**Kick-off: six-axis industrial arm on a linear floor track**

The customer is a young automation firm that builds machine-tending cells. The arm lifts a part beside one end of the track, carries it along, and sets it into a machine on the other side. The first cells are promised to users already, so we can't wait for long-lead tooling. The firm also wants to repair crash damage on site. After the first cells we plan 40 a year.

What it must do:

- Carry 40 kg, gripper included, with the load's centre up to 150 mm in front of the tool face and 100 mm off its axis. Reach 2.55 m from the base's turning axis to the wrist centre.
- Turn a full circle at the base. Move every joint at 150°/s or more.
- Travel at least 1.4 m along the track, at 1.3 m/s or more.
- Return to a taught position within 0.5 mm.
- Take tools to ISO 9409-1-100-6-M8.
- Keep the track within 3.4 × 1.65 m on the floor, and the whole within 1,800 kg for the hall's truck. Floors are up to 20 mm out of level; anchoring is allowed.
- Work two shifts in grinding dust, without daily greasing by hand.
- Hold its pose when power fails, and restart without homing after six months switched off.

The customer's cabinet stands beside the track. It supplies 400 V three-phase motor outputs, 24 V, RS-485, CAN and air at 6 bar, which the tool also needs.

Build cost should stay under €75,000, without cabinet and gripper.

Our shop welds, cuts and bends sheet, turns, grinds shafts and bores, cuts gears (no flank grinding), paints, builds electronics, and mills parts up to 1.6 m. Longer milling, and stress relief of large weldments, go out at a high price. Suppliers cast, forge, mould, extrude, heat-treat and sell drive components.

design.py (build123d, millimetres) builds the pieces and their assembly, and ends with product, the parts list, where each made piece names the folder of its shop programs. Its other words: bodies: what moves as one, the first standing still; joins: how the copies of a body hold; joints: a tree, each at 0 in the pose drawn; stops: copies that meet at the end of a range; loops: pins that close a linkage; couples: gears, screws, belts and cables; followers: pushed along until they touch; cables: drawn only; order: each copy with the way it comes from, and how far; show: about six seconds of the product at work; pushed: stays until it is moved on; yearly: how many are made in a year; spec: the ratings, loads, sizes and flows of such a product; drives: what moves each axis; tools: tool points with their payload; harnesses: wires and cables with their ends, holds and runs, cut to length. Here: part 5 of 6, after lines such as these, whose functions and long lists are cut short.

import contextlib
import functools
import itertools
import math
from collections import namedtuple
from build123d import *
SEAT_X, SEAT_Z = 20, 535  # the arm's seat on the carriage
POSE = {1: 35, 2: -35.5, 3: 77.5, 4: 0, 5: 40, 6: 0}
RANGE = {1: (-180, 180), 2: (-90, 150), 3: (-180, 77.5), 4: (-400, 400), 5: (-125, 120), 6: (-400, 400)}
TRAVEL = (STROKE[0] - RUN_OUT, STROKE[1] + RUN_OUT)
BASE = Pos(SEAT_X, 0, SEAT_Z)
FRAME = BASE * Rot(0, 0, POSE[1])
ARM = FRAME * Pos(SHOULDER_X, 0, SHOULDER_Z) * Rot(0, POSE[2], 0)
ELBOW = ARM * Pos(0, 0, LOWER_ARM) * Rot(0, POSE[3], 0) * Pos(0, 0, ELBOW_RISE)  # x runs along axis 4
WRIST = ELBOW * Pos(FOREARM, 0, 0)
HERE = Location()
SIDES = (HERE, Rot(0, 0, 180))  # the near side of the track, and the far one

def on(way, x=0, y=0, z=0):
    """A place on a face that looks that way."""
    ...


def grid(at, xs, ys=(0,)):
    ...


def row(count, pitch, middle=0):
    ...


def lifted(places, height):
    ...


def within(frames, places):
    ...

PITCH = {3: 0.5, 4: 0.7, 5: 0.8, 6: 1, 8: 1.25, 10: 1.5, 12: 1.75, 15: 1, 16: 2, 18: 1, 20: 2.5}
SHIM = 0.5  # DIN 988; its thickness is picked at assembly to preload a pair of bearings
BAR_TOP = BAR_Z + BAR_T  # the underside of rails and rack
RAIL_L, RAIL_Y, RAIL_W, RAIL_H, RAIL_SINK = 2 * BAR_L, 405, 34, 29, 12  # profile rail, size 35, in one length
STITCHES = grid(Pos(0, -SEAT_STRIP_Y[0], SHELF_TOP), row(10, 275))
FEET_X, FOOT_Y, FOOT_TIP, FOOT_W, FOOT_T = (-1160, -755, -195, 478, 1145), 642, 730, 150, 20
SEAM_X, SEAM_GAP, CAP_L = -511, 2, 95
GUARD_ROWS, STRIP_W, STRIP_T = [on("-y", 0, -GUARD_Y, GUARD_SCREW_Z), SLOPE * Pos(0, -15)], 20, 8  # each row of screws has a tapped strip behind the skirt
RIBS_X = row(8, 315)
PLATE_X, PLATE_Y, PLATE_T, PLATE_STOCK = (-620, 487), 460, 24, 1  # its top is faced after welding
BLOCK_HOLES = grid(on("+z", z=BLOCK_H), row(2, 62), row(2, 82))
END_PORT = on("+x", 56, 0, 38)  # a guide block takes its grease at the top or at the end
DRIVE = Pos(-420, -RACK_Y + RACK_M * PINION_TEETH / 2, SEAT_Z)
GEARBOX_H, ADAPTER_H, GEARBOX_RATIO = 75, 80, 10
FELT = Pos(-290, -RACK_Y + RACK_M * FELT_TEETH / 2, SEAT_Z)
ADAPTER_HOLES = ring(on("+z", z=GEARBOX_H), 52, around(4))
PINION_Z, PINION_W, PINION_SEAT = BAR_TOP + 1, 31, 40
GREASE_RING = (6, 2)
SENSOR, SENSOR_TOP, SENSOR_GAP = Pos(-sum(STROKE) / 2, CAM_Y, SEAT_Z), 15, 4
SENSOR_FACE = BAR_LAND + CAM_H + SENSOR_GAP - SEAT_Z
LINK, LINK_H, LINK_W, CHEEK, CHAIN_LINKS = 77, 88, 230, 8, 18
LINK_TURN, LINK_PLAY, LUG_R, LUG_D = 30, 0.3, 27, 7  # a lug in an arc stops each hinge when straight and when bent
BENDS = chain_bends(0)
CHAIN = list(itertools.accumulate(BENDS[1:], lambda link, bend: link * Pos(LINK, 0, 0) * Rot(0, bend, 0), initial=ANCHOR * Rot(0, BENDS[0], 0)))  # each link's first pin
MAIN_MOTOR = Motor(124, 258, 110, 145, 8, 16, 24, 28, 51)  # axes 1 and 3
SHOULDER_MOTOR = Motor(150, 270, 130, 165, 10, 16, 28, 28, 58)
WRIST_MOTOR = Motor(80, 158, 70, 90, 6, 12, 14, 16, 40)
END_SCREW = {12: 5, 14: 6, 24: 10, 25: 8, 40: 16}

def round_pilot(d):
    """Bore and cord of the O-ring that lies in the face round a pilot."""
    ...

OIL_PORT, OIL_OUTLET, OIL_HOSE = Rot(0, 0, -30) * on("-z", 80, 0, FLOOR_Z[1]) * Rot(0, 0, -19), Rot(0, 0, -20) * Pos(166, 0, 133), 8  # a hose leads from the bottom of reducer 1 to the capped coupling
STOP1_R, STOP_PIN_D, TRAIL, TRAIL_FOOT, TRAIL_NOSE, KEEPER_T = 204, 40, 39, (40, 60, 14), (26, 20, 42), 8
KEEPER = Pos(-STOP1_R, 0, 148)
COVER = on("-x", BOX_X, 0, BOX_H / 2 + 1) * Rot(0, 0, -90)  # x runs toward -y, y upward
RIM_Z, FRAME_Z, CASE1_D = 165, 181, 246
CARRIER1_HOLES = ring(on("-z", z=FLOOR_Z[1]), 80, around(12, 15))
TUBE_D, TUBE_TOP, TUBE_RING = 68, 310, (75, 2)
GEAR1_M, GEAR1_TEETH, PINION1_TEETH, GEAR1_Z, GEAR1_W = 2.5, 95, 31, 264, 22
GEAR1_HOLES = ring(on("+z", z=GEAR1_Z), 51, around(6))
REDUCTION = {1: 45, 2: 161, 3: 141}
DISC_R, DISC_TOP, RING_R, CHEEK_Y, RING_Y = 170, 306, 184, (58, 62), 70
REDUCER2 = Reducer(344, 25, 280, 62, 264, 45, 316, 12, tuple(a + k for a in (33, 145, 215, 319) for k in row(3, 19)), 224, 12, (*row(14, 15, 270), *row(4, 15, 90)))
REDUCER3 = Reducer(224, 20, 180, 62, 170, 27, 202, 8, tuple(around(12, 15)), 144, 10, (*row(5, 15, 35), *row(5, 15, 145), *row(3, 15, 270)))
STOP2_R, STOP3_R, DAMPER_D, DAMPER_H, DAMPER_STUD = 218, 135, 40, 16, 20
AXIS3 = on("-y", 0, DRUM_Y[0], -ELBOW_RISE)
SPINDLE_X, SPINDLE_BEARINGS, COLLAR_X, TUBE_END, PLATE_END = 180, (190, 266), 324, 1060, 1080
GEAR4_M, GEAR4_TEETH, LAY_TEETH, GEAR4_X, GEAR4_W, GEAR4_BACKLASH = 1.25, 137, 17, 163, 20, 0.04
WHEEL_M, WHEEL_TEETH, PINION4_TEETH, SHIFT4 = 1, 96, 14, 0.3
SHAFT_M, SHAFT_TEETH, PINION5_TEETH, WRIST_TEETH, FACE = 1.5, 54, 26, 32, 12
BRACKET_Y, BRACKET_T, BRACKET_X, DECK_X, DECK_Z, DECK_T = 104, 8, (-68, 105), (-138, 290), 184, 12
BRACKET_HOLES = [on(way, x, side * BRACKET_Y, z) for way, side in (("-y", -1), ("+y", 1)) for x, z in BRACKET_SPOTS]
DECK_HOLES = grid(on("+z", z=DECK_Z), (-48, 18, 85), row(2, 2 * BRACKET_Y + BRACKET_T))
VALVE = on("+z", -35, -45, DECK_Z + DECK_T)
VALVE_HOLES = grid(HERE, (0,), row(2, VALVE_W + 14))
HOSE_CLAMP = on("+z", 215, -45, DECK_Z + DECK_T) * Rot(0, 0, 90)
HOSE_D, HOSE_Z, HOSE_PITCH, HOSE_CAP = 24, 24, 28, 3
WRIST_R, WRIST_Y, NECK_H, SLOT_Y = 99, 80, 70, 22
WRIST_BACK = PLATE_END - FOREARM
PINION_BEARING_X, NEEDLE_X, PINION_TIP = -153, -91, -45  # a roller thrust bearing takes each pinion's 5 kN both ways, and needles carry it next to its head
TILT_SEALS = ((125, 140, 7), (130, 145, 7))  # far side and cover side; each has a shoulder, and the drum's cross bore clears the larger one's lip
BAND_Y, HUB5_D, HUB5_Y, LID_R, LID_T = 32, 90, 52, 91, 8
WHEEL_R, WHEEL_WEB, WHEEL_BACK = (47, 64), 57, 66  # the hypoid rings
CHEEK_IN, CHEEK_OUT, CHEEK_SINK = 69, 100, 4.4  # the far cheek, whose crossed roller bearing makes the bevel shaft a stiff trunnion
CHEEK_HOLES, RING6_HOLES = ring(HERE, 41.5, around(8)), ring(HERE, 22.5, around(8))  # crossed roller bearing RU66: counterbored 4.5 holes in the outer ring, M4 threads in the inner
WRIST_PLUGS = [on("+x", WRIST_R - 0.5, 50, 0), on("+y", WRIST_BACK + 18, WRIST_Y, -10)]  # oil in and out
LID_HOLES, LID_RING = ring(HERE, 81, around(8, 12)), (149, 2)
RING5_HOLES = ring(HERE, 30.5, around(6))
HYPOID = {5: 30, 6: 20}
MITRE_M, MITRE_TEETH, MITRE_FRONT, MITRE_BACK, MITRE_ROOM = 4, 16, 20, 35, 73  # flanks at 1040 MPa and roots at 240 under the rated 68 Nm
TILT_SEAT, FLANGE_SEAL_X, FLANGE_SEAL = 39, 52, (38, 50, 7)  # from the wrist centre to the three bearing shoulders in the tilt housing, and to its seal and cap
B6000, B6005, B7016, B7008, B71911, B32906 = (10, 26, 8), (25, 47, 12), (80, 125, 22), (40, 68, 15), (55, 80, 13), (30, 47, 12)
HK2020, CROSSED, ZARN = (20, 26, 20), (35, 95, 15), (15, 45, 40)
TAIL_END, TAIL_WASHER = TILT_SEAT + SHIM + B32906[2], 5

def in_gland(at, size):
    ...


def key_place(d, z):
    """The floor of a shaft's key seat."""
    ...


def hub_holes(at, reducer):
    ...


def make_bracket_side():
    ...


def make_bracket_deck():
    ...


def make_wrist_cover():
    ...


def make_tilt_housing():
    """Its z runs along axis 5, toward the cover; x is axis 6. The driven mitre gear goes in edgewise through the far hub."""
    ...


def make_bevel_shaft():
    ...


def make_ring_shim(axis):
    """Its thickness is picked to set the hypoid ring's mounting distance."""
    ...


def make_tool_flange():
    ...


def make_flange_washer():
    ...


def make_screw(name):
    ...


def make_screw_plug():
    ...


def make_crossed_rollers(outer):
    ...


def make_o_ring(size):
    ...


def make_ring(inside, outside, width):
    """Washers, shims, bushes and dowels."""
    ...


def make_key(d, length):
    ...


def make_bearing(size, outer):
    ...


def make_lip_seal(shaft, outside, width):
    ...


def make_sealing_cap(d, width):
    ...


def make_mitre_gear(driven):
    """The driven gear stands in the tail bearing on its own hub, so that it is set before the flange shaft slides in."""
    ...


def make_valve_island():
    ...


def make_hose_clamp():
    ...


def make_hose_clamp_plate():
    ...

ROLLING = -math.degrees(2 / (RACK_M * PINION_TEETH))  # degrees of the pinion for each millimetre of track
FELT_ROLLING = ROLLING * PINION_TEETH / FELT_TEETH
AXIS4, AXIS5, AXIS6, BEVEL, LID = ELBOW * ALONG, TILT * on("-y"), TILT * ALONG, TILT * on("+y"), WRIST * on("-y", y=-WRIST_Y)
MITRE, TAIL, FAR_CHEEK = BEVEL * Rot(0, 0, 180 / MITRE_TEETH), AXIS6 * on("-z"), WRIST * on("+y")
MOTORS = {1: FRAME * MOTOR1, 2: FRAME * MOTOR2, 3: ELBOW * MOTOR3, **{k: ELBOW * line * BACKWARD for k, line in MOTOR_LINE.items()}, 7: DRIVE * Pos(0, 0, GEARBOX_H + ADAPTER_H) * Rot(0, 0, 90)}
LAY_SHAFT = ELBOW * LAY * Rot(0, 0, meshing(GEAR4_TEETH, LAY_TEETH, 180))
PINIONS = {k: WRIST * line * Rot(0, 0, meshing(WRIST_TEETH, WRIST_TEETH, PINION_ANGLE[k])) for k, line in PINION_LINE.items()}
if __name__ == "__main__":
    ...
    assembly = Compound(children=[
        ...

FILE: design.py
        PINIONS[6] * on("-z", z=WRIST_BACK + 3) * make_ring(5.5, 18, 2),  # Side gear 6 washer-1
        PINIONS[6] * on("-z", z=WRIST_BACK + 1) * make_screw("ISO7380 M5x10"),  # Side gear 6 screw-1
        AXIS5 * make_tilt_housing(),  # Tilt housing-1
        FAR_CHEEK * on("-z", z=BAND_Y) * make_lip_seal(*TILT_SEALS[0]),  # Tilt seal-1
        LID * on("-z", z=BAND_Y - WRIST_Y) * make_lip_seal(*TILT_SEALS[1]),  # Large tilt seal-1
        AXIS5 * Pos(0, 0, HUB5_Y - SHIM) * make_ring_shim(5),  # Ring shim 5-1
        *[place * make_screw("ISO4762 M6x25") for place in within(AXIS5, lifted(RING5_HOLES, WHEEL_BACK))],  # Ring screw
        LID * Pos(0, 0, -6) * make_bearing(B7008, False),  # Cover bearing inner-1
        LID * Pos(0, 0, -6) * make_bearing(B7008, True),  # Cover bearing outer-1
        LID * Pos(0, 0, -6 - SHIM) * make_ring(40, 50, SHIM),  # Cover shim-1
        in_gland(LID, LID_RING) * make_o_ring(LID_RING),  # Cover O-ring-1
        LID * make_wrist_cover(),  # Wrist cover-1
        *[place * make_screw("ISO7380 M6x16") for place in within(LID, lifted(LID_HOLES, LID_T - 4))],  # Wrist cover screw
        LID * Pos(0, 0, LID_T + 10) * make_ring(8.2, 12, 1),  # Plug washer-1
        LID * Pos(0, 0, LID_T + 11) * make_screw("ISO7380 M8x8"),  # Oil plug-1
        *[place * make_screw_plug() for place in within(WRIST, WRIST_PLUGS)],  # Wrist oil plug
        MITRE * make_bevel_shaft(),  # Bevel shaft-1
        MITRE * key_place(25, MITRE_FRONT + 10) * make_key(25, 16),  # Bevel key-1
        MITRE * Pos(0, 0, TILT_SEAT) * make_bearing(B71911, False),  # Tilt bearing inner-1
        MITRE * Pos(0, 0, TILT_SEAT) * make_bearing(B71911, True),  # Tilt bearing outer-1
        MITRE * Pos(0, 0, CHEEK_IN - SHIM) * make_ring_shim(6),  # Ring shim 6-1
        MITRE * Pos(0, 0, CHEEK_IN) * make_crossed_rollers(False),  # Cheek bearing inner-1
        FAR_CHEEK * Pos(0, 0, CHEEK_IN) * make_crossed_rollers(True),  # Cheek bearing outer-1
        *[place * make_screw("ISO4762 M4x40") for place in within(within(MITRE, RING6_HOLES), [on("-z", z=TILT_SEAT + 1)])],  # Bevel screw
        *[place * make_screw("ISO4762 M4x18") for place in within(within(FAR_CHEEK, CHEEK_HOLES), [on("-z", z=CHEEK_IN + CHEEK_SINK)])],  # Cheek screw
        MITRE * Pos(0, 0, TILT_SEAT - SHIM) * make_ring(25.1, 35, SHIM),  # Mitre shim-1
        MITRE * make_mitre_gear(False),  # Driving mitre gear-1
        MITRE * on("-z", z=MITRE_FRONT) * make_flange_washer(),  # Mitre washer-1
        MITRE * on("-z", z=MITRE_FRONT - TAIL_WASHER) * make_screw("ISO10642 M8x20"),  # Mitre screw-1
        TAIL * make_mitre_gear(True),  # Driven mitre gear-1
        AXIS6 * make_tool_flange(),  # Tool flange-1
        AXIS6 * key_place(20, 15 - TAIL_END) * make_key(20, 25),  # Flange key-1
        AXIS6 * Pos(0, 0, TILT_SEAT) * make_bearing(B32906, False),  # Flange bearing inner-1
        AXIS6 * Pos(0, 0, TILT_SEAT) * make_bearing(B32906, True),  # Flange bearing outer-1
        AXIS6 * Pos(0, 0, FLANGE_SEAL_X) * make_lip_seal(*FLANGE_SEAL),  # Flange seal-1
        AXIS6 * Pos(0, 0, -MITRE_FRONT) * make_ring(20, 28, SHIM),  # Flange shim-1
        TAIL * Pos(0, 0, TILT_SEAT) * make_ring(37, 47, SHIM),  # Tail shim-1
        TAIL * Pos(0, 0, TILT_SEAT + SHIM) * make_bearing(B32906, False),  # Tail bearing inner-1
        TAIL * Pos(0, 0, TILT_SEAT + SHIM) * make_bearing(B32906, True),  # Tail bearing outer-1
        TAIL * Pos(0, 0, TAIL_END) * make_flange_washer(),  # Flange washer-1
        TAIL * Pos(0, 0, TAIL_END + TAIL_WASHER) * make_screw("ISO10642 M8x20"),  # Flange screw-1
        TAIL * Pos(0, 0, FLANGE_SEAL_X) * make_sealing_cap(*FLANGE_SEAL[1:]),  # Tail cap-1
        # hose bracket
        *[place * make_bracket_side() for place in grid(ELBOW, (0,), row(2, 2 * BRACKET_Y + BRACKET_T))],  # Bracket side
        *[place * make_ring(10.5, 20, 2) for place in within(ELBOW, lifted(BRACKET_HOLES, BRACKET_T))],  # Bracket washer
        *[place * make_screw("ISO7380 M10x20") for place in within(ELBOW, lifted(BRACKET_HOLES, BRACKET_T + 2))],  # Bracket screw
        ELBOW * make_bracket_deck(),  # Bracket deck-1
        *[place * make_screw("ISO4762 M4x20") for place in within(ELBOW, lifted(DECK_HOLES, DECK_T))],  # Deck screw
        ELBOW * VALVE * make_valve_island(),  # Valve island-1
        *[place * make_screw("ISO4762 M6x16") for place in within(ELBOW * VALVE, lifted(VALVE_HOLES, 6))],  # Valve screw
        ELBOW * HOSE_CLAMP * make_hose_clamp(),  # Hose clamp-1
        ELBOW * HOSE_CLAMP * Pos(0, 0, 2 * HOSE_Z) * make_hose_clamp_plate(),  # Hose clamp plate-1
        *[place * make_screw("ISO4762 M6x60") for place in grid(ELBOW * HOSE_CLAMP * Pos(0, 0, 2 * HOSE_Z + HOSE_CAP), row(2, 74))],  # Hose clamp screw
    ])


# ================================================================ parts list
ORANGE, BEIGE, BLACK = "#b8431c paint", "#a39a8f paint", "#1c1c1e paint"
S235, S355, DC01, IRON, A356, AL6061 = "mild steel S235", "structural steel S355", "steel DC01", "ductile iron", "aluminium A356", "aluminium 6061-T6"
GEAR, CRMO = "case-hardening steel 16MnCr5", "alloy steel 42CrMo4"
DIAMOND = "hardened diamond locating pin 8, head 10 long, shank 8 m6 x 9"
SERVO = {k: f"AC servo motor 400 V {rating}, 5000 rpm at most, with holding brake and resolver, axis {k}" for k, rating in
         {1: "3.2 kW 11 Nm", 2: "4.5 kW 23 Nm", 3: "3.2 kW 11 Nm", 4: "1 kW 3.5 Nm", 5: "1 kW 3.5 Nm", 6: "1 kW 3.5 Nm", 7: "3 kW 14 Nm"}.items()}


def made(folder, material, finish):
    return {"folder": folder, "material": material, "finish": finish}


def bought(name, grams=None, finish=None, material=None, **more):
    return {"bought": name, **{k: v for k, v in dict(grams=grams, finish=finish, material=material or grams and "steel").items() if v}, **more}


def seal(size):
    return bought(f"radial lip seal FKM {size}", finish="black rubber", material="rubber FKM")


def o_ring(size):
    return bought("ORING {}x{}".format(*size), finish="black rubber", material="rubber FKM")


def at(place, x=0, y=0, z=0):
    return [round(v, 4) for v in (place * Pos(x, y, z)).position]


def way(place, x=0, y=0, z=1):
    return [round(v, 7) for v in (place * Pos(x, y, z)).position - place.position]


def threads(places, d, depth, male=False, pitch=None):
    return [{"male": male, "d": d, "pitch": pitch or PITCH[d], "from": at(p), "to": at(p, z=-depth)} for p in places]


PINION_THREADS = threads([Pos(0, 0, PINION_BEARING_X)], ZARN[0], 7, True) + threads([on("-z", z=WRIST_BACK + 3.5)], END_SCREW[12], 9)
PARTS = {  # copies, the body that carries them, and what they are
    "Near beam": (1, "bed", made("near_beam", S355, BEIGE)),
    "Far beam": (1, "bed", made("far_beam", S355, BEIGE)),
    "Cross tie": (5, "bed", made("cross_tie", S355, BEIGE)),
    "Upper beam": (2, "bed", made("upper_beam", S355, BEIGE)),
    "Seat bar": (4, "bed", made("seat_bar", S235, "steel")),
    "Inner beam": (2, "bed", made("inner_beam", S355, BEIGE)),
    "Seat strip": (2, "bed", made("seat_strip", S235, "dark grey steel")),
    "Stitch weld": (20, "bed", bought("MAG welding wire G3Si1, laid as a stitch weld", 30, BEIGE)),
    "Foot plate": (10, "bed", made("foot_plate", S235, BEIGE)),
    "Foot back": (10, "bed", made("foot_back", S235, BEIGE)),
    "Gusset": (20, "bed", made("gusset", S235, BEIGE)),
    "Buffer post": (4, "bed", made("buffer_post", S355, BEIGE)),
    "Post gusset": (8, "bed", made("post_gusset", S235, BEIGE)),
    "Short skirt": (2, "bed", made("short_skirt", S235, BEIGE)),
    "Long skirt": (2, "bed", made("long_skirt", S235, BEIGE)),
    "Short strip": (4, "bed", made("short_strip", S235, BEIGE)),
    "Long strip": (4, "bed", made("long_strip", S235, BEIGE)),
    "Duct cover": (1, "bed", made("duct_cover", S235, BEIGE)),
    "Duct end": (2, "bed", made("duct_end", S235, BEIGE)),
    "Chain tray": (1, "bed", made("chain_tray", S235, BEIGE)),
    "Tray nut": (2, "bed", bought("ISO4032 M6", finish=BEIGE)),
    "Bed earth screw": (1, "bed", bought("ISO4762 M6x10")),
    "Levelling foot": (10, "bed", bought("levelling foot M20, 128 pad", 2300, "zinc steel", threads=threads([Pos(0, 0, 150)], 20, 82, True))),
    "Foot pad": (10, "bed", bought("levelling foot M20, 128 pad", 130, "black rubber", "rubber")),
    "Foot nut": (10, "bed", bought("ISO4032 M20", finish="blackened steel")),
    "Rail grout": (2, "bed", bought("steel-filled epoxy grout for machine seats, poured", 480, "dark grey plastic", "epoxy")),
    "Rack grout": (1, "bed", bought("steel-filled epoxy grout for machine seats, poured", 220, "dark grey plastic", "epoxy")),
    "Rail": (2, "bed", bought("profile rail guide size 35 with flange blocks", 19000)),
    "Rail screw": (76, "bed", bought("ISO4762 M8x30")),
    "Rack": (1, "bed", bought("rack module 3, 29 x 29 x 2000, hardened and ground", 11600, "blackened steel")),
    "Rack screw": (11, "bed", bought("ISO4762 M8x35")),
    "Switch cam": (2, "bed", made("switch_cam", S235, "blackened steel")),
    "Cam screw": (4, "bed", bought("ISO4762 M8x25")),
    "Buffer": (4, "bed", bought("parabolic rubber buffer 54 x 60, M10 stud", 140, "black rubber", "rubber", threads=threads([HERE], 10, 18, True))),
    "Short guard": (2, "bed", made("short_guard", DC01, BEIGE)),
    "Long guard": (2, "bed", made("long_guard", DC01, BEIGE)),
    "Guard rib": (16, "bed", made("guard_rib", S235, BEIGE)),
    "Guard screw": (30, "bed", bought("ISO7380 M8x16")),
    "Skirt screw": (30, "bed", bought("ISO7380 M8x16")),
    "End band": (2, "bed", made("end_band", DC01, BEIGE)),
    "End plate": (2, "bed", made("end_plate", DC01, BEIGE)),

    "Cap bracket": (4, "bed", made("cap_bracket", S235, BEIGE)),
    "Cap screw": (4, "bed", bought("ISO7380 M8x10")),
    "Upper entry plate": (1, "bed", made("upper_entry_plate", DC01, BEIGE)),
    "Lower entry plate": (1, "bed", made("lower_entry_plate", DC01, BEIGE)),
    "Entry screw": (4, "bed", bought("ISO7380 M6x10")),
    "Chain anchor": (1, "bed", bought("energy chain 88 x 230, pitch 77, R150", 330, "black plastic", "PA6-GF30")),
    "Chain link": (18, "links", bought("energy chain 88 x 230, pitch 77, R150", 390, "black plastic", "PA6-GF30")),
    "Chain tow end": (1, "carriage", bought("energy chain 88 x 230, pitch 77, R150", 330, "black plastic", "PA6-GF30")),
    "Anchor screw": (2, "bed", bought("ISO4762 M6x20")),
    "Tow screw": (2, "carriage", bought("ISO4762 M6x20")),
    "Guide block": (4, "carriage", bought("profile rail guide size 35 with flange blocks", 1600, threads=threads(BLOCK_HOLES, 10, 18) + threads([END_PORT], 6, 8))),
    "Block O-ring": (4, "carriage", o_ring(GREASE_RING)),
    "Carriage plate": (1, "carriage", made("carriage_plate", S235, BLACK)),
    "Riser bar": (2, "carriage", made("riser_bar", S235, BLACK)),
    "Apron": (1, "carriage", made("apron", S235, BLACK)),
    "Apron rib": (1, "carriage", made("apron_rib", S235, BLACK)),
    "Stop web": (2, "carriage", made("stop_web", S235, BLACK)),
    "Block screw": (16, "carriage", bought("ISO4762 M10x70", finish="blackened steel")),
    "Carriage earth screw": (1, "carriage", bought("ISO4762 M6x10")),
    "Gearbox": (1, "carriage", bought("planetary gearbox 10:1, size 140, keyed input sleeve", 10000, "blackened steel", threads=threads(ADAPTER_HOLES, 10, 18))),
    "Gearbox output": (1, "track pinion", bought("planetary gearbox 10:1, size 140, keyed input sleeve", 3000, threads=threads([on("-z", z=PINION_Z - SEAT_Z + 0.5)], END_SCREW[PINION_SEAT], 36))),
    "Gearbox input": (1, "track rotor", bought("planetary gearbox 10:1, size 140, keyed input sleeve", 1000)),
    "Gearbox screw": (8, "carriage", bought("ISO4762 M8x25")),
    "Gearbox washer": (8, "carriage", bought("ISO7089 M8")),
    "Jack block": (1, "carriage", made("jack_block", S235, BLACK)),
    "Jack block screw": (2, "carriage", bought("ISO4762 M10x35")),
    "Jack screw": (1, "carriage", bought("ISO4017 M8x40")),
    "Jack nut": (1, "carriage", bought("ISO4032 M8")),
    "Felt pinion axle": (1, "carriage", bought("felt lubricating pinion module 3, 18 teeth, on a hollow axle M12", 190, threads=threads([HERE], 12, PLATE_T, True) + threads([HERE], 6, 8))),
    "Felt pinion": (1, "felt pinion", bought("felt lubricating pinion module 3, 18 teeth, on a hollow axle M12", 25, "#b9b09a plastic", "felt")),
    "Track pinion": (1, "track pinion", made("track_pinion", GEAR, "steel")),
    "Track pinion washer": (1, "track pinion", bought("washer DIN 440 R, 17.5 x 56 x 5", 87)),
    "Track pinion screw": (1, "track pinion", bought("ISO4017 M16x35")),
    "Motor adapter": (1, "carriage", made("motor_adapter", AL6061, BLACK)),
    "Adapter screw": (4, "carriage", bought("ISO4762 M10x40")),
    "Track motor": (1, "carriage", bought(SERVO[7], 16740, "#c9cacc paint")),
    "Track motor rotor": (1, "track rotor", bought(SERVO[7], 7560)),
    "Track motor brake": (1, "carriage", bought(SERVO[7], 2025)),
    "Track motor resolver": (1, "carriage", bought(SERVO[7], 675, "copper")),
    "Track motor screw": (4, "carriage", bought("ISO4762 M12x40")),
    "Grease pump": (1, "carriage", bought("cartridge grease pump 24 V 20 W", 950, "aluminium", "aluminium")),
    "Pump motor": (1, "carriage", bought("cartridge grease pump 24 V 20 W", 420, "#7d7673 paint")),
    "Pump knob": (1, "carriage", bought("cartridge grease pump 24 V 20 W", 10, "black plastic", "PA6")),
    "Pump cartridge": (1, "carriage", bought("cartridge grease pump 24 V 20 W", 420, "#6b4a3c plastic", "PC")),
    "Pump screw": (2, "carriage", bought("ISO4762 M6x16")),
    "Limit sensor": (1, "carriage", bought("fail-safe inductive sensor M18x1, 24 V, 8 mm flush, two normally closed test-pulsed outputs", 90, threads=threads([Pos(0, 0, SENSOR_TOP)], 18, SENSOR_TOP - SENSOR_FACE, True))),
    "Sensor nut": (1, "carriage", bought("lock nut M18x1", 7, "nickel", "brass", threads=threads([Pos(0, 0, 4)], 18, 4))),
    "Grease elbow": (5, "carriage", bought("push-in elbow M6, for 5 mm tube", 12, "brass", "brass", threads=threads([HERE], 6, 6, True))),
    "Cable clip": (14, "carriage", bought("nylon cable clip 5", 1, "black plastic", "PA6")),
    "Clip screw": (14, "carriage", bought("ISO4762 M4x10")),
    "Base": (1, "carriage", made("base", IRON, ORANGE)),
    "Base dowel": (2, "carriage", bought("ISO2338 12x30")),
    "Base washer": (6, "carriage", bought("ISO7089 M16")),
    "Base bolt": (6, "carriage", bought("ISO4017 M16x65")),
    "Base plug": (4, "carriage", bought("taper screw plug DIN 906 M10x1", 4, ORANGE, threads=threads([HERE], 10, 8, True, 1))),
    "Trailing block": (1, "trailing block", made("trailing_block", CRMO, "blackened steel")),
    "Stop keeper": (1, "carriage", made("stop_keeper", S355, "zinc steel")),
    "Keeper screw": (4, "carriage", bought("ISO7380 M8x25")),
    "Drain elbow": (1, "carriage", bought("long swivel push-in elbow M10x1, for 8 mm tube", 35, "nickel", "brass", threads=threads([HERE], 10, 8, True, 1))),
    "Drain coupling": (1, "carriage", bought("self-sealing oil drain coupling M10x1, angled, with dust cap", 90, ORANGE, threads=threads([HERE], 10, 24, True, 1))),
    "Drain cap": (1, "carriage", bought("self-sealing oil drain coupling M10x1, angled, with dust cap", 7, "black plastic", "PA6")),
    "Cover gasket": (1, "carriage", made("cover_gasket", "rubber NBR", "black rubber")),
    "Connector cover": (1, "carriage", made("connector_cover", A356, BLACK)),
    "Cover screw": (4, "carriage", bought("ISO4762 M6x80")),
    "Power socket": (1, "carriage", bought("bulkhead feed-through socket M40, 32 poles", 120, "nickel", "zinc")),
    "Data socket": (1, "carriage", bought("bulkhead feed-through socket M23, 12 poles", 45, "nickel", "zinc")),
    "Axis 7 socket": (1, "carriage", bought("bulkhead feed-through socket M23, 9 poles", 45, "nickel", "zinc")),
    "Air bulkhead": (1, "carriage", bought("flanged bulkhead push-in fitting 12", 35, "nickel", "zinc")),
    "Brake release": (1, "carriage", bought("brake release unit 24 V 6 A, six push buttons", 110, "grey plastic", "PA6")),
    "Socket screw": (10, "carriage", bought("ISO4762 M4x8")),
    "Measurement board": (1, "carriage", made("measurement_board", "FR4", "green")),
    "Board screw": (4, "carriage", bought("ISO4762 M3x8")),
    "Battery": (1, "carriage", bought("primary battery pack 7.2 V with leads, fused", 45, "blue plastic", "ABS")),
    "Battery screw": (2, "carriage", bought("ISO4762 M4x8")),
    "Reducer 1 carrier": (1, "carriage", bought("hollow cycloidal reducer 45:1, 2000 Nm, with main bearings and seals", 19000, threads=threads(CARRIER1_HOLES, 12, 22) + threads([OIL_PORT], 10, 12, pitch=1))),
    "Reducer 1 case": (1, "frame", bought("hollow cycloidal reducer 45:1, 2000 Nm, with main bearings and seals", 16000, ORANGE)),
    "Reducer 1 input": (1, "centre gear", bought("hollow cycloidal reducer 45:1, 2000 Nm, with main bearings and seals", 2500, threads=threads(GEAR1_HOLES, 8, 14))),
    "Reducer 1 O-ring": (1, "frame", o_ring(round_pilot(CASE1_D))),
    "Tube O-ring": (1, "carriage", o_ring(TUBE_RING)),
    "Carrier screw": (12, "carriage", bought("ISO4762 M12x40")),
    "Case 1 screw": (16, "frame", bought("ISO4762 M10x35", finish=ORANGE)),
    "Cable tube": (1, "carriage", made("cable_tube", AL6061, "aluminium")),
    "Tube screw": (3, "carriage", bought("ISO4762 M6x16")),
    "Tube seal": (1, "frame", seal("68 x 85 x 8")),
    "Centre gear": (1, "centre gear", made("centre_gear", GEAR, "steel")),
    "Centre gear screw": (6, "centre gear", bought("ISO4762 M8x20")),
    "Frame": (1, "frame", made("frame", IRON, ORANGE)),
    "Frame oil plug": (6, "frame", bought("taper screw plug DIN 906 M10x1", 4, ORANGE, threads=threads([HERE], 10, 8, True, 1))),
    "Motor 1": (1, "frame", bought(SERVO[1], 9300, ORANGE)),
    "Motor 1 rotor": (1, "rotor 1", bought(SERVO[1], 4200, threads=threads([on("-z", z=-MAIN_MOTOR.reach)], END_SCREW[MAIN_MOTOR.shaft], 20))),
    "Motor 1 brake": (1, "frame", bought(SERVO[1], 1125)),
    "Motor 1 resolver": (1, "frame", bought(SERVO[1], 375, "copper")),
    "Motor 1 O-ring": (1, "frame", o_ring(round_pilot(MAIN_MOTOR.pilot))),
    "Motor 1 screw": (4, "frame", bought("ISO4762 M8x30", finish=ORANGE)),
    "Axis 1 pinion": (1, "rotor 1", made("axis_1_pinion", GEAR, "steel")),
    "Pinion 1 washer": (1, "rotor 1", bought("washer DIN 9021 M10")),
    "Pinion 1 screw": (1, "rotor 1", bought("ISO7380 M10x20")),
    "Stop pin": (1, "frame", made("stop_pin", CRMO, "zinc steel")),
    "Stop pin screw": (1, "frame", bought("ISO4762 M10x100")),
    "Reducer 2 case": (1, "frame", bought("cycloidal reducer 161:1, 3200 Nm, with main bearings and seals", 15000, ORANGE)),
    "Reducer 2 output": (1, "lower arm", bought("cycloidal reducer 161:1, 3200 Nm, with main bearings and seals", 24000, ORANGE, threads=threads(hub_holes(Pos(0, 0, REDUCER2.stand), REDUCER2), REDUCER2.hub_screw, 20))),
    "Reducer 2 input": (1, "rotor 2", bought("cycloidal reducer 161:1, 3200 Nm, with main bearings and seals", 700)),
    "Reducer 2 O-ring": (1, "frame", o_ring(round_pilot(REDUCER2.body))),
    "Case 2 screw": (12, "frame", bought("ISO4762 M12x35", finish=ORANGE)),
    "Hub 2 screw": (18, "lower arm", bought("ISO4762 M12x45", finish=ORANGE)),
    "Reducer 3 case": (1, "elbow", bought("cycloidal reducer 141:1, 1250 Nm, with main bearings and seals", 5500, ORANGE)),
    "Reducer 3 output": (1, "lower arm", bought("cycloidal reducer 141:1, 1250 Nm, with main bearings and seals", 9000, ORANGE, threads=threads(hub_holes(Pos(0, 0, REDUCER3.stand), REDUCER3), REDUCER3.hub_screw, 20))),
    "Reducer 3 input": (1, "rotor 3", bought("cycloidal reducer 141:1, 1250 Nm, with main bearings and seals", 700)),
    "Reducer 3 O-ring": (1, "elbow", o_ring(round_pilot(REDUCER3.body))),
    "Case 3 screw": (12, "elbow", bought("ISO4762 M8x30", finish=ORANGE)),
    "Hub 3 screw": (13, "lower arm", bought("ISO4762 M10x45", finish=ORANGE)),
    "Motor 2": (1, "frame", bought(SERVO[2], 14880, ORANGE)),
    "Motor 2 rotor": (1, "rotor 2", bought(SERVO[2], 6720)),
    "Motor 2 brake": (1, "frame", bought(SERVO[2], 1800)),
    "Motor 2 resolver": (1, "frame", bought(SERVO[2], 600, "copper")),
    "Motor 2 O-ring": (1, "frame", o_ring(round_pilot(SHOULDER_MOTOR.pilot))),
    "Motor 2 screw": (4, "frame", bought("ISO4762 M10x30")),
    "Motor 3": (1, "elbow", bought(SERVO[3], 9300, ORANGE)),
    "Motor 3 rotor": (1, "rotor 3", bought(SERVO[3], 4200, threads=threads([on("-z", z=-MAIN_MOTOR.reach)], END_SCREW[MAIN_MOTOR.shaft], 20))),
    "Motor 3 brake": (1, "elbow", bought(SERVO[3], 1125)),
    "Motor 3 resolver": (1, "elbow", bought(SERVO[3], 375, "copper")),
    "Motor 3 O-ring": (1, "elbow", o_ring(round_pilot(MAIN_MOTOR.pilot))),
    "Motor 3 screw": (4, "elbow", bought("ISO4762 M8x30")),
    "Lower arm": (1, "lower arm", made("lower_arm", IRON, ORANGE)),
    "Arm plug": (6, "lower arm", bought("blanking plug M10", 4, ORANGE, threads=threads([HERE], 10, 8, True))),
    "Axis 3 damper": (2, "lower arm", bought("stop bolt M20, 10.9, head 40 x 16 with polyurethane tyre", 140, ORANGE, threads=threads([HERE], DAMPER_STUD, 20, True))),
    "Bumper": (1, "lower arm", bought("bumper block 64 x 28 x 20", 36, "black plastic", "PA6")),
    "Bumper screw": (2, "lower arm", bought("ISO4762 M6x16")),
    "Clamp spacer": (1, "carriage", made("clamp_spacer", AL6061, ORANGE)),
    "Air pipe": (1, "carriage", made("air_pipe", "stainless steel 304", "stainless steel")),
    "Air connector": (1, "carriage", bought("straight adapter, ferrule fitting 12 to push-in 12", 30, "nickel", "brass")),
    "Rotary union": (1, "carriage", bought("ball-bearing rotary union for air, ferrule fitting 12, with a 12 stem and push-in elbow", 60, "nickel", "brass")),
    "Rotary union rotor": (1, "frame", bought("ball-bearing rotary union for air, ferrule fitting 12, with a 12 stem and push-in elbow", 45, "nickel", "brass")),
    "Base earth screw": (1, "carriage", bought("ISO4762 M6x10")),
    "Arm earth screw": (1, "lower arm", bought("ISO4762 M6x10", finish=ORANGE)),
    "Base clamp": (1, "carriage", made("trunk_clamp", "acetal (POM)", "black plastic")),
    "Base clamp washer": (2, "carriage", bought("washer DIN 9021 M6")),
    "Base clamp screw": (2, "carriage", bought("ISO4762 M6x40", finish=ORANGE)),
    "Pocket clamp": (1, "frame", made("trunk_clamp", "acetal (POM)", "black plastic")),
    "Pocket clamp washer": (2, "frame", bought("washer DIN 9021 M6")),
    "Pocket clamp screw": (2, "frame", bought("ISO4762 M6x30", finish=ORANGE)),
    "Frame clamp": (2, "frame", made("harness_clamp", AL6061, ORANGE)),
    "Frame clamp screw": (4, "frame", bought("ISO4762 M6x30", finish=ORANGE)),
    "Arm clamp": (2, "lower arm", made("harness_clamp", AL6061, ORANGE)),
    "Arm clamp screw": (4, "lower arm", bought("ISO4762 M6x30", finish=ORANGE)),
    "Elbow clamp": (1, "elbow", made("harness_clamp", AL6061, ORANGE)),
    "Elbow clamp screw": (2, "elbow", bought("ISO4762 M6x30", finish=ORANGE)),
    "Elbow housing": (1, "elbow", made("elbow_housing", A356, ORANGE)),
    "Axis 2 peg": (2, "lower arm", made("axis_2_peg", CRMO, ORANGE)),
    "Peg tyre": (2, "lower arm", bought("polyurethane bush 30 x 40 x 24, 95 Shore A", 16, "black rubber", "TPU")),
    "Axis 3 peg": (1, "elbow", made("axis_3_peg", CRMO, ORANGE)),
    "Elbow oil plug": (2, "elbow", bought("taper screw plug DIN 906 M10x1", 4, ORANGE, threads=threads([HERE], 10, 8, True, 1))),
    "Power gland": (1, "elbow", bought("cable gland M20x1.5 for 10 to 14", 30, "nickel steel", "brass", threads=threads([HERE], 20, 9, True, 1.5))),
    "Resolver gland": (1, "elbow", bought("cable gland M20x1.5 for 6 to 12", 32, "nickel steel", "brass", threads=threads([HERE], 20, 9, True, 1.5))),
    "Case dowel": (1, "elbow", bought("ISO2338 8x20")),
    "Case diamond pin": (1, "elbow", bought(DIAMOND, 6)),
    "Gear case": (1, "elbow", made("gear_case", A356, ORANGE)),
    "Gear case screw": (5, "elbow", bought("ISO4762 M12x40")),
    "Case oil plug": (2, "elbow", bought("taper screw plug DIN 906 M10x1", 4, ORANGE, threads=threads([HERE], 10, 8, True, 1))),
    "Nose dowel": (1, "elbow", bought("ISO2338 8x20")),
    "Nose diamond pin": (1, "elbow", bought(DIAMOND, 6)),
    "Nose": (1, "elbow", made("nose", A356, ORANGE)),
    "Nose screw": (6, "elbow", bought("ISO4762 M10x40", finish=ORANGE)),
    "Rear cover": (1, "elbow", made("rear_cover", A356, ORANGE)),
    "Rear gasket": (1, "elbow", made("rear_gasket", "rubber NBR", "black rubber")),
    "Rear cover screw": (4, "elbow", bought("ISO4762 M6x18", finish="zinc steel")),
    "Motor 4": (1, "elbow", bought(SERVO[4], 2356, "black paint")),
    "Motor 4 rotor": (1, "rotor 4", bought(SERVO[4], 1064)),
    "Motor 4 brake": (1, "elbow", bought(SERVO[4], 285)),
    "Motor 4 resolver": (1, "elbow", bought(SERVO[4], 95, "copper")),
    "Motor 4 O-ring": (1, "elbow", o_ring(round_pilot(WRIST_MOTOR.pilot))),
    "Motor 4 screw": (4, "elbow", bought("ISO4762 M6x25")),
    "Motor 5": (1, "elbow", bought(SERVO[5], 2356, "black paint")),
    "Motor 5 rotor": (1, "rotor 5", bought(SERVO[5], 1064, threads=threads([on("-z", z=-WRIST_MOTOR.reach)], END_SCREW[WRIST_MOTOR.shaft], 20))),
    "Motor 5 brake": (1, "elbow", bought(SERVO[5], 285)),
    "Motor 5 resolver": (1, "elbow", bought(SERVO[5], 95, "copper")),
    "Motor 5 O-ring": (1, "elbow", o_ring(round_pilot(WRIST_MOTOR.pilot))),
    "Motor 5 screw": (4, "elbow", bought("ISO4762 M6x25")),
    "Motor 6": (1, "elbow", bought(SERVO[6], 2356, "black paint")),
    "Motor 6 rotor": (1, "rotor 6", bought(SERVO[6], 1064, threads=threads([on("-z", z=-WRIST_MOTOR.reach)], END_SCREW[WRIST_MOTOR.shaft], 20))),
    "Motor 6 brake": (1, "elbow", bought(SERVO[6], 285)),
    "Motor 6 resolver": (1, "elbow", bought(SERVO[6], 95, "copper")),
    "Motor 6 O-ring": (1, "elbow", o_ring(round_pilot(WRIST_MOTOR.pilot))),
    "Motor 6 screw": (4, "elbow", bought("ISO4762 M6x25")),
    "Motor 5 pinion": (1, "rotor 5", made("motor_pinion", GEAR, "steel")),
    "Pinion 5 washer": (1, "rotor 5", bought("washer DIN 9021 M6")),
    "Pinion 5 screw": (1, "rotor 5", bought("ISO7380 M6x16")),
    "Motor 6 pinion": (1, "rotor 6", made("motor_pinion", GEAR, "steel")),
    "Pinion 6 washer": (1, "rotor 6", bought("washer DIN 9021 M6")),
    "Pinion 6 screw": (1, "rotor 6", bought("ISO7380 M6x16")),
    "Lay shaft": (1, "lay shaft", made("lay_shaft", GEAR, "steel")),
    "Lay wheel": (1, "lay shaft", made("lay_wheel", GEAR, "steel")),
    "Lay key": (1, "lay shaft", bought("round-ended parallel key 5 x 5 x 12")),
    "Lay bearing inner": (2, "lay shaft", bought("BEARING 6000")),
    "Lay bearing outer": (2, "elbow", bought("BEARING 6000")),
    "Lay sleeve": (2, "elbow", made("lay_sleeve", "steel C45", "steel")),
    "Spindle": (1, "forearm", made("spindle", CRMO, "steel")),
    "Spindle bearing inner": (2, "forearm", bought("angular contact ball bearing 7016, 80 x 125 x 22", 298)),
    "Spindle bearing outer": (2, "elbow", bought("angular contact ball bearing 7016, 80 x 125 x 22", 552)),
    "Spindle seal": (1, "elbow", seal("125 x 150 x 12")),
    "Spindle shim": (1, "forearm", bought("shim ring DIN 988, 80 x 100 x 0.5")),
    "Tube gear": (1, "forearm", made("tube_gear", GEAR, "steel")),
    "Tube gear screw": (8, "forearm", bought("ISO4762 M6x20")),
    "Forearm": (1, "forearm", made("forearm", A356, ORANGE)),
    "Spindle screw": (10, "forearm", bought("ISO4762 M8x40")),
    "Outer shaft": (1, "outer shaft", made("outer_shaft", CRMO, "steel")),
    "Inner shaft": (1, "inner shaft", made("inner_shaft", CRMO, "steel")),
    "Shaft bearing inner": (2, "outer shaft", bought("sealed ball bearing 6005-2RS, 25 x 47 x 12", 28)),
    "Shaft bearing outer": (2, "forearm", bought("sealed ball bearing 6005-2RS, 25 x 47 x 12", 52)),
    "Shaft spring": (1, "forearm", bought("wave spring washer for a 47 bearing, 0.5 strip, 5 free, 130 N at 3", 2, "blackened steel", "spring steel", flexible=True)),
    "Gear seal": (1, "forearm", seal("25 x 42 x 7")),
    "Shaft bush": (2, "outer shaft", bought("flanged sintered bronze bush 12 x 15 x 12", 6, "bronze", "bronze")),
    "Middle bush": (1, "outer shaft", bought("PTFE-lined wrapped bush 12 x 14 x 10", 3, "bronze", "bronze")),
    "Shaft gear 5": (1, "outer shaft", made("shaft_gear_5", GEAR, "steel")),
    "Wrist gear 5": (1, "outer shaft", made("wrist_gear_5", GEAR, "steel")),
    "Shaft key 5": (2, "outer shaft", bought("round-ended parallel key 8 x 5 x 10")),
    "Shaft gear 6": (1, "inner shaft", made("shaft_gear_6", GEAR, "steel")),
    "Wrist gear 6": (1, "inner shaft", made("wrist_gear_6", GEAR, "steel")),
    "Shaft key 6": (2, "inner shaft", bought("round-ended parallel key 3 x 3 x 10")),
    "Wrist plate": (1, "forearm", made("wrist_plate", AL6061, ORANGE)),
    "Shaft seal": (1, "forearm", seal("25 x 40 x 7")),
    "Wrist housing": (1, "forearm", made("wrist_housing", A356, ORANGE)),
    "Wrist screw": (4, "forearm", bought("ISO4762 M10x55", finish=ORANGE)),
    "Wrist dowel": (1, "forearm", bought("ISO2338 8x40")),
    "Wrist diamond pin": (2, "forearm", bought(DIAMOND, 6)),
    "Hypoid pinion 5": (1, "pinion 5", bought("hypoid reducer set 30:1, lapped pair", 230, threads=PINION_THREADS)),
    "Hypoid ring 5": (1, "tilt", bought("hypoid reducer set 30:1, lapped pair", 1100)),
    "Pinion bearing 5 inner": (1, "pinion 5", bought("needle and axial cylindrical roller bearing ZARN 1545, 15 x 45 x 40", 190)),
    "Pinion bearing 5 outer": (1, "forearm", bought("needle and axial cylindrical roller bearing ZARN 1545, 15 x 45 x 40", 150)),
    "Pinion nut 5": (1, "pinion 5", bought("slotted lock nut KM2, M15x1", 10, threads=threads([Pos(0, 0, 5)], 15, 5))),
    "Pinion shim 5": (1, "pinion 5", bought("shim ring 15 x 28 x 0.5", 1.7)),
    "Needle bearing 5": (1, "forearm", bought("drawn cup needle bearing HK2020, 20 x 26 x 20", 24)),
    "Retainer 5": (1, "forearm", made("bearing_retainer", S355, "steel")),
    "Retainer 5 screw": (2, "forearm", bought("ISO4762 M6x18")),
    "Side gear 5": (1, "pinion 5", made("side_gear", GEAR, "steel")),
    "Side gear 5 washer": (1, "pinion 5", bought("washer DIN 440 R, 5.5 x 18 x 2", 3.6)),
    "Side gear 5 screw": (1, "pinion 5", bought("ISO7380 M5x10")),
    "Hypoid pinion 6": (1, "pinion 6", bought("hypoid reducer set 20:1, lapped pair", 230, threads=PINION_THREADS)),
    "Hypoid ring 6": (1, "bevel shaft", bought("hypoid reducer set 20:1, lapped pair", 1100)),
    "Pinion bearing 6 inner": (1, "pinion 6", bought("needle and axial cylindrical roller bearing ZARN 1545, 15 x 45 x 40", 190)),
    "Pinion bearing 6 outer": (1, "forearm", bought("needle and axial cylindrical roller bearing ZARN 1545, 15 x 45 x 40", 150)),
    "Pinion nut 6": (1, "pinion 6", bought("slotted lock nut KM2, M15x1", 10, threads=threads([Pos(0, 0, 5)], 15, 5))),
    "Pinion shim 6": (1, "pinion 6", bought("shim ring 15 x 28 x 0.5", 1.7)),
    "Needle bearing 6": (1, "forearm", bought("drawn cup needle bearing HK2020, 20 x 26 x 20", 24)),
    "Retainer 6": (1, "forearm", made("bearing_retainer", S355, "steel")),
    "Retainer 6 screw": (2, "forearm", bought("ISO4762 M6x18")),
    "Side gear 6": (1, "pinion 6", made("side_gear", GEAR, "steel")),
    "Side gear 6 washer": (1, "pinion 6", bought("washer DIN 440 R, 5.5 x 18 x 2", 3.6)),
    "Side gear 6 screw": (1, "pinion 6", bought("ISO7380 M5x10")),
    "Tilt housing": (1, "tilt", made("tilt_housing", "steel C45", "steel")),
    "Tilt seal": (1, "forearm", seal("125 x 140 x 7")),
    "Large tilt seal": (1, "forearm", seal("130 x 145 x 7")),
    "Ring shim 5": (1, "tilt", made("ring_shim_5", DC01, "steel")),
    "Ring screw": (6, "tilt", bought("ISO4762 M6x25")),
    "Cover bearing inner": (1, "tilt", bought("angular contact ball bearing 7008, 40 x 68 x 15", 66)),
    "Cover bearing outer": (1, "forearm", bought("angular contact ball bearing 7008, 40 x 68 x 15", 124)),
    "Cover shim": (1, "tilt", bought("shim ring DIN 988, 40 x 50 x 0.5")),
    "Cover O-ring": (1, "forearm", o_ring(LID_RING)),
    "Wrist cover": (1, "forearm", made("wrist_cover", AL6061, ORANGE)),
    "Wrist cover screw": (8, "forearm", bought("ISO7380 M6x16", finish=ORANGE)),
    "Plug washer": (1, "forearm", bought("copper sealing washer DIN 7603 A, 8 x 12 x 1", 0.5, "copper", "copper")),
    "Oil plug": (1, "forearm", bought("ISO7380 M8x8", finish=ORANGE)),
    "Wrist oil plug": (2, "forearm", bought("taper screw plug DIN 906 M10x1", 4, ORANGE, threads=threads([HERE], 10, 8, True, 1))),
    "Bevel shaft": (1, "bevel shaft", made("bevel_shaft", CRMO, "steel")),
    "Bevel key": (1, "bevel shaft", bought("round-ended parallel key 8 x 7 x 16")),
    "Tilt bearing inner": (1, "bevel shaft", bought("angular contact ball bearing 71911, 55 x 80 x 13", 63)),
    "Tilt bearing outer": (1, "tilt", bought("angular contact ball bearing 71911, 55 x 80 x 13", 117)),
    "Ring shim 6": (1, "bevel shaft", made("ring_shim_6", DC01, "steel")),
    "Cheek bearing inner": (1, "bevel shaft", bought("preloaded crossed roller bearing RU66, 35 x 95 x 15", 200, threads=threads(lifted(RING6_HOLES, CROSSED[2]), 4, CROSSED[2]))),
    "Cheek bearing outer": (1, "forearm", bought("preloaded crossed roller bearing RU66, 35 x 95 x 15", 420)),
    "Bevel screw": (8, "bevel shaft", bought("ISO4762 M4x40")),
    "Cheek screw": (8, "forearm", bought("ISO4762 M4x18")),
    "Mitre shim": (1, "bevel shaft", bought("shim ring DIN 988, 25 x 35 x 0.5")),
    "Driving mitre gear": (1, "bevel shaft", bought("mitre gear module 4, 16 teeth, hardened and lapped, bore 25", 210)),
    "Mitre washer": (1, "bevel shaft", made("flange_washer", "steel C45", "steel")),
    "Mitre screw": (1, "bevel shaft", bought("ISO10642 M8x20")),
    "Driven mitre gear": (1, "flange", bought("mitre gear module 4, 16 teeth, hardened and lapped, bore 20, hub 30", 280)),
    "Tool flange": (1, "flange", made("tool_flange", CRMO, "steel")),
    "Flange key": (1, "flange", bought("round-ended parallel key 6 x 6 x 25")),
    "Flange bearing inner": (1, "flange", bought("taper roller bearing 32906, 30 x 47 x 12", 26)),
    "Flange bearing outer": (1, "tilt", bought("taper roller bearing 32906, 30 x 47 x 12", 48)),
    "Flange seal": (1, "tilt", seal("38 x 50 x 7")),
    "Flange shim": (1, "flange", bought("shim ring DIN 988, 20 x 28 x 0.5")),
    "Tail shim": (1, "tilt", bought("shim ring DIN 988, 37 x 47 x 0.5")),
    "Tail bearing inner": (1, "flange", bought("taper roller bearing 32906, 30 x 47 x 12", 26)),
    "Tail bearing outer": (1, "tilt", bought("taper roller bearing 32906, 30 x 47 x 12", 48)),
    "Flange washer": (1, "flange", made("flange_washer", "steel C45", "steel")),
    "Flange screw": (1, "flange", bought("ISO10642 M8x20")),
    "Tail cap": (1, "tilt", bought("rubber-covered sealing cap FKM 50 x 7", finish="black rubber", material="rubber FKM")),
    "Bracket side": (2, "elbow", made("bracket_side", AL6061, BLACK)),
    "Bracket washer": (6, "elbow", bought("ISO7089 M10", finish="stainless steel")),
    "Bracket screw": (6, "elbow", bought("ISO7380 M10x20", finish="stainless steel")),
    "Bracket deck": (1, "elbow", made("bracket_deck", AL6061, BLACK)),
    "Deck screw": (6, "elbow", bought("ISO4762 M4x20")),
    "Valve island": (1, "elbow", bought("CANopen valve island 24 V 6 W, five solenoid 3/2 valves, 10 bar, four sensor inputs", 520, "aluminium", "aluminium")),
    "Valve screw": (2, "elbow", bought("ISO4762 M6x16")),
    "Hose clamp": (1, "elbow", bought("twin hose clamp 24", 150, "black plastic", "PP")),
    "Hose clamp plate": (1, "elbow", bought("cover plate for a twin hose clamp 24", 85, "zinc steel")),
    "Hose clamp screw": (2, "elbow", bought("ISO4762 M6x60")),
}


def every(*names):
    return [f"{name}-{k + 1}" for name in names for k in range(PARTS[name][0])]


def motor(name):
    return every(name, f"{name} rotor", f"{name} brake", f"{name} resolver")


def bearing(name, k=1):
    return [f"{name} inner-{k}", f"{name} outer-{k}"]


LINKS = [f"link {k + 1}" for k in range(CHAIN_LINKS)]
BODIES = {body: every(*(name for name in PARTS if PARTS[name][1] == body)) for _, body, _ in PARTS.values() if body != "links"}
BODIES.update({body: [copy] for body, copy in zip(LINKS, every("Chain link"))})

# ================================================================ joins
BEAMS = every("Near beam", "Far beam")
WELDS = [  # MAG fillet welds
    *[(tie, beam) for tie in every("Cross tie") for beam in BEAMS],
    *[pair for name in ("Upper beam", "Short skirt", "Long skirt") for pair in zip(every(name), BEAMS)],
    *[(bar, f"Upper beam-{k // 2 + 1}") for k, bar in enumerate(every("Seat bar"))],
    *zip(every("Inner beam"), every("Upper beam")), *zip(every("Seat strip"), every("Inner beam")),
    *[(bead, f"{name}-{k // len(STITCHES) + 1}") for k, bead in enumerate(every("Stitch weld")) for name in ("Seat strip", "Inner beam")],
    *[(post, f"Seat strip-{k % 2 + 1}") for k, post in enumerate(every("Buffer post"))],
    *[(gusset, other) for k, gusset in enumerate(every("Post gusset")) for other in (f"Buffer post-{k // 2 + 1}", f"Seat strip-{k // 2 % 2 + 1}")],
    *[(foot, BEAMS[k // len(FEET_X)]) for name in ("Foot plate", "Foot back") for k, foot in enumerate(every(name))],
    *[(gusset, other) for k, gusset in enumerate(every("Gusset")) for other in (f"Foot plate-{k // 2 + 1}", f"Foot back-{k // 2 + 1}")],
    *[(part, "Near beam-1") for part in every("Duct cover", "Duct end")],
    *[("Chain tray-1", other) for other in every("Cross tie")[:3] + every("Tray nut")],
    *[(strip, f"{size} skirt-{k // 2 + 1}") for size in ("Short", "Long") for k, strip in enumerate(every(f"{size} strip"))],
    *[(rib, f"{'Short' if RIBS_X[k % len(RIBS_X)] < SEAM_X else 'Long'} guard-{k // len(RIBS_X) + 1}") for k, rib in enumerate(every("Guard rib"))],
    *zip(every("End band"), every("End plate")),
    *[(bracket, f"End plate-{k // 2 + 1}") for k, bracket in enumerate(every("Cap bracket"))],
    *[(part, "Carriage plate-1") for part in every("Riser bar", "Apron", "Apron rib", "Stop web")], ("Apron rib-1", "Apron-1"),
]
BEARING_SEATS = [  # bearing, copy, shaft, housing; the outer rings are a push fit in H7, held by shoulders and preload
    ("Lay bearing", 1, "Lay shaft", "Lay sleeve-1"), ("Lay bearing", 2, "Lay shaft", "Lay sleeve-2"),
    ("Spindle bearing", 1, "Spindle", "Nose"), ("Spindle bearing", 2, "Spindle", "Nose"),
    ("Shaft bearing", 1, "Outer shaft", "Spindle"), ("Shaft bearing", 2, "Outer shaft", "Wrist plate"),
    ("Pinion bearing 5", 1, "Hypoid pinion 5", "Wrist housing"), ("Pinion bearing 6", 1, "Hypoid pinion 6", "Wrist housing"),
    ("Cover bearing", 1, "Tilt housing", "Wrist cover"), ("Tilt bearing", 1, "Bevel shaft", "Tilt housing"),
    ("Flange bearing", 1, "Tool flange", "Tilt housing"), ("Tail bearing", 1, "Driven mitre gear", "Tilt housing"),
]
# All gears are keyed. Those on motor shafts slide on and are drawn up by an end screw; so are these, and retaining compound takes the key's play:
BONDED = [("Side gear 5", "Hypoid pinion 5"), ("Side gear 6", "Hypoid pinion 6"), ("Driving mitre gear", "Bevel shaft"), ("Driven mitre gear", "Tool flange")]
# These are pressed on cold and oiled, with the shaft's other end on the press table, so no bearing feels it; the track pinion is shrunk on at 160 C, which opens its bore by 0.064, and holds 500 Nm:
TIGHT_GEARS = [("Lay wheel", "Lay shaft"), *[(f"{end} gear {k}", shaft) for k, shaft in ((5, "Outer shaft"), (6, "Inner shaft")) for end in ("Shaft", "Wrist")], ("Track pinion", "Gearbox output")]
PRESSED = [("Base dowel", "Carriage plate"), ("Tube seal", "Frame"), ("Spindle seal", "Nose"), ("Shaft seal", "Wrist plate"), ("Tilt seal", "Wrist housing"),
           ("Large tilt seal", "Wrist housing"), ("Flange seal", "Tilt housing"), ("Tail cap", "Tilt housing"), ("Gear seal", "Tube gear"), ("Shaft bush", "Outer shaft"),
           *[(f"{joint} {pin}", seat) for joint, seat in (("Case", "Elbow housing"), ("Nose", "Gear case"), ("Wrist", "Wrist plate")) for pin in ("dowel", "diamond pin")],
           ("Needle bearing 5", "Wrist housing"), ("Needle bearing 6", "Wrist housing")]
# Screws that turn or shake get medium threadlocker, oil plugs and the screws in the gear case's wall thread sealant, and the flat joints of gear case, nose, spindle and wrist plate
# anaerobic flange sealant; these films are no joins here
JOINS = [
    *[[a, b, "weld"] for a, b in WELDS],
    *[[race, f"{seat}-1" if seat in PARTS else seat, "press"] for name, k, *seats in BEARING_SEATS for race, seat in zip(bearing(name, k), seats)],
    *[[copy, f"{seat}-1", "press"] for name, seat in TIGHT_GEARS + PRESSED for copy in every(name)],
    *[[peg, "Lower arm-1", "glue"] for peg in every("Axis 2 peg")], ["Axis 3 peg-1", "Elbow housing-1", "glue"],  # retaining compound
    *[[tyre, peg, "glue"] for tyre, peg in zip(every("Peg tyre"), every("Axis 2 peg"))],
    *[[f"{gear}-1", f"{shaft}-1", "glue"] for gear, shaft in BONDED], ["Hypoid ring 6-1", "Bevel shaft-1", "glue"],
    ["Lay sleeve-1", "Gear case-1", "glue"], ["Lay sleeve-2", "Nose-1", "glue"],
    *[[grout, bar, "glue"] for grout, k in zip(every("Rail grout", "Rack grout"), (0, 2, 0)) for bar in every("Seat bar")[k:k + 2]],
    *[["Air pipe-1", fitting, "crimp"] for fitting in every("Air connector", "Rotary union")],  # their ferrules are swaged onto it
    ["Middle bush-1", "Outer shaft-1", "glue"],  # it keeps the inner shaft from whirling; it cures on a mandrel with a depth collar
]


# ================================================================ joints, gearing and drives
def hinge(name, parent, body, place, **more):
    return {"name": name, "type": "hinge", "on": parent, "moves": body, "at": at(place), "axis": way(place), **more}


def axis(k, parent, body, place):
    return hinge(f"axis {k}", parent, body, place, range=[end - POSE[k] for end in RANGE[k]])


def chain_hinge(k):
    """It swings freely between the two ends of its lug's arc."""
    return hinge(LINKS[k], ["bed", *LINKS][k], LINKS[k], CHAIN[k] * on("+y"), range=[-BENDS[k] - LINK_PLAY, LINK_TURN - BENDS[k] + LINK_PLAY], limp=True)


def couple(follows, drive, ratio, follower, driver, **more):
    return {"follows": follows, "drive": drive, "ratio": ratio, "between": every(follower, driver)[:2], **more}


JOINTS = [
    {"name": "track", "type": "slide", "on": "bed", "moves": "carriage", "at": [0, -RAIL_Y, BAR_TOP + RAIL_H / 2], "axis": [1, 0, 0], "range": list(TRAVEL)},
    axis(1, "carriage", "frame", FRAME * Pos(0, 0, RIM_Z)),
    axis(2, "frame", "lower arm", ARM * on("+y", y=-RING_Y)),
    axis(3, "lower arm", "elbow", ELBOW * AXIS3 * on("-z")),
    axis(4, "elbow", "forearm", AXIS4 * Pos(0, 0, SPINDLE_BEARINGS[1])),
    axis(5, "forearm", "tilt", BEVEL),
    axis(6, "tilt", "flange", AXIS6),
    {"name": "trailing block", "type": "slide", "on": "carriage", "moves": "trailing block", "at": at(BASE * KEEPER), "axis": [0, 1, 0], "range": [-TRAIL, TRAIL]},
    *[hinge(body, parent, body, place) for body, parent, place in (
        ("track pinion", "carriage", DRIVE), ("felt pinion", "carriage", FELT), ("track rotor", "carriage", MOTORS[7]), ("centre gear", "frame", FRAME * Pos(0, 0, FRAME_Z)),
        ("rotor 1", "frame", MOTORS[1]), ("rotor 2", "frame", MOTORS[2]), ("rotor 3", "elbow", MOTORS[3]),
        *[(f"rotor {k}", "elbow", MOTORS[k] * on("-z")) for k in (4, 5, 6)],
        ("lay shaft", "elbow", LAY_SHAFT * Pos(0, 0, GEAR4_X)), ("outer shaft", "forearm", AXIS4 * Pos(0, 0, SPINDLE_X)), ("inner shaft", "forearm", AXIS4 * Pos(0, 0, SPINDLE_X)),
        *[(f"pinion {k}", "forearm", PINIONS[k] * Pos(0, 0, PINION_BEARING_X)) for k in (5, 6)], ("bevel shaft", "tilt", BEVEL))],
    *[chain_hinge(k) for k in range(len(LINKS))],  # weight, tray and lugs decide which hinges turn as the carriage tows the chain
]
COUPLES = [
    couple("track pinion", "track", ROLLING, "Track pinion", "Rack"),
    couple("felt pinion", "track", FELT_ROLLING, "Felt pinion", "Rack"),
    couple("track rotor", "track pinion", GEARBOX_RATIO, "Gearbox input", "Gearbox output", unit=True),
    couple("centre gear", "axis 1", REDUCTION[1], "Reducer 1 input", "Reducer 1 case", unit=True),
    couple("rotor 1", "centre gear", -GEAR1_TEETH / PINION1_TEETH, "Axis 1 pinion", "Centre gear"),
    couple("rotor 2", "axis 2", REDUCTION[2], "Reducer 2 input", "Reducer 2 output", unit=True),
    couple("rotor 3", "axis 3", -REDUCTION[3], "Reducer 3 input", "Reducer 3 case", unit=True),
    couple("lay shaft", "axis 4", -GEAR4_TEETH / LAY_TEETH, "Lay shaft", "Tube gear"),
    couple("rotor 4", "lay shaft", -WHEEL_TEETH / PINION4_TEETH, "Motor 4 rotor", "Lay wheel"),
    couple("pinion 5", "axis 5", HYPOID[5], "Hypoid pinion 5", "Hypoid ring 5", unit=True),
    couple("bevel shaft", "axis 6", 1, "Driving mitre gear", "Driven mitre gear"),
    couple("pinion 6", "bevel shaft", -HYPOID[6], "Hypoid pinion 6", "Hypoid ring 6", unit=True),  # it turns with axis 5 as well
    *[c for k, shaft in ((5, "outer shaft"), (6, "inner shaft")) for c in (  # rotors 5 and 6 turn with axis 4 as well
        couple(shaft, f"pinion {k}", -1, f"Wrist gear {k}", f"Side gear {k}"),
        couple(f"rotor {k}", shaft, -SHAFT_TEETH / PINION5_TEETH, f"Motor {k} pinion", f"Shaft gear {k}"))],
]
DRIVES = [  # the motor's torque x ratio x efficiency, or what the gearing bears if that is less
    {"joint": joint, "by": every(name, f"{name} rotor"), "rated": rated, "peak": peak, "speed": speed, "brake": True, **({"with": also} if also else {})}
    for joint, name, rated, peak, speed, also in (
        ("track", "Track motor", 3400, 8000, 1500, None), ("axis 1", "Motor 1", 1250, 3600, 175, None), ("axis 2", "Motor 2", 3150, 7500, 175, None),
        ("axis 3", "Motor 3", 1250, 3100, 175, None), ("axis 4", "Motor 4", 132, 210, 360, None),
        ("axis 5", "Motor 5", 132, 240, 360, "axis 4"), ("axis 6", "Motor 6", 68, 120, 500, "axis 5"))]
# Rated torque holds up to a motor's rated speed, and top speed is reached with less. The controller undoes the coupling of the wrist:
#   motor 5 = 54/26 x (30 x axis 5 - axis 4)      motor 6 = -54/26 x (20 x (axis 6 + axis 5) + axis 4)


# ================================================================ order of assembly
def put(copies, place=HERE, travel=80, **more):
    """One step: the copies come from along the place's z."""
    copies = ([copies] if copies[0] == "@" or copies not in PARTS else every(copies)) if isinstance(copies, str) else copies
    return {"put": copies, "from": way(place), "travel": travel, **more}


def each(name, places, travel=80):
    """The copies of a piece in as many equal steps as there are places."""
    copies, size = every(name), PARTS[name][0] // len(places)
    return [put(copies[k * size:(k + 1) * size], place, travel) for k, place in enumerate(places)]


def group(name, first, *steps):
    return {"group": name, "steps": [{"put": [first] if isinstance(first, str) else first}, *steps]}

def fit_motor(name, place, *steps, travel=120):
    seals = [put(f"{name} O-ring", place * on("-z"))] if f"{name} O-ring" in PARTS else []
    return [group(name, motor(name), *seals, *steps), put(f"@{name}", place, travel), put(f"{name} screw", place, 50)]


def fit_reducer(k):
    name = f"Reducer {k}"
    return [group(name, every(f"{name} case", f"{name} output", f"{name} input"), put(f"{name} O-ring", FAR, 140)), put(f"@{name}", NEAR, 160), put(f"Case {k} screw", NEAR)]


def fit_gear(k, front):
    end = AXIS4 if front else BACK4
    return [{"put": [every(f"Shaft key {k}")[front]], "path": [way(SIDE4, 0, 0, 12), way(end, 0, 0, 150)]}, put(f"{'Wrist' if front else 'Shaft'} gear {k}", end)]


def fit_skirts(size):
    name, strips = f"{size} skirt", each(f"{size} strip", within(SIDES, within(GUARD_ROWS, [DOWN])), 120)
    return [step for k, flank in enumerate(FLANKS) for step in (group(f"{name} {k + 1}", f"{name}-{k + 1}", *strips[2 * k:2 * k + 2]), put(f"@{name} {k + 1}", flank, 120))]


def fit_clamps(name, places):
    washers = each(f"{name} clamp washer", places, 25) if f"{name} clamp washer" in PARTS else []
    return [*each(f"{name} clamp", places, 25), *washers, *each(f"{name} clamp screw", places, 35)]


DOWN, FLANKS, ENDS = on("-z"), [on("-y"), on("+y")], [on("+x"), on("-x")]
BACK4, SIDE4, OUTWARD, INWARD = AXIS4 * DOWN, AXIS4 * on("+x"), BASE * COVER, BASE * COVER * DOWN
NEAR, FAR = ARM * on("-y"), ARM * on("+y")
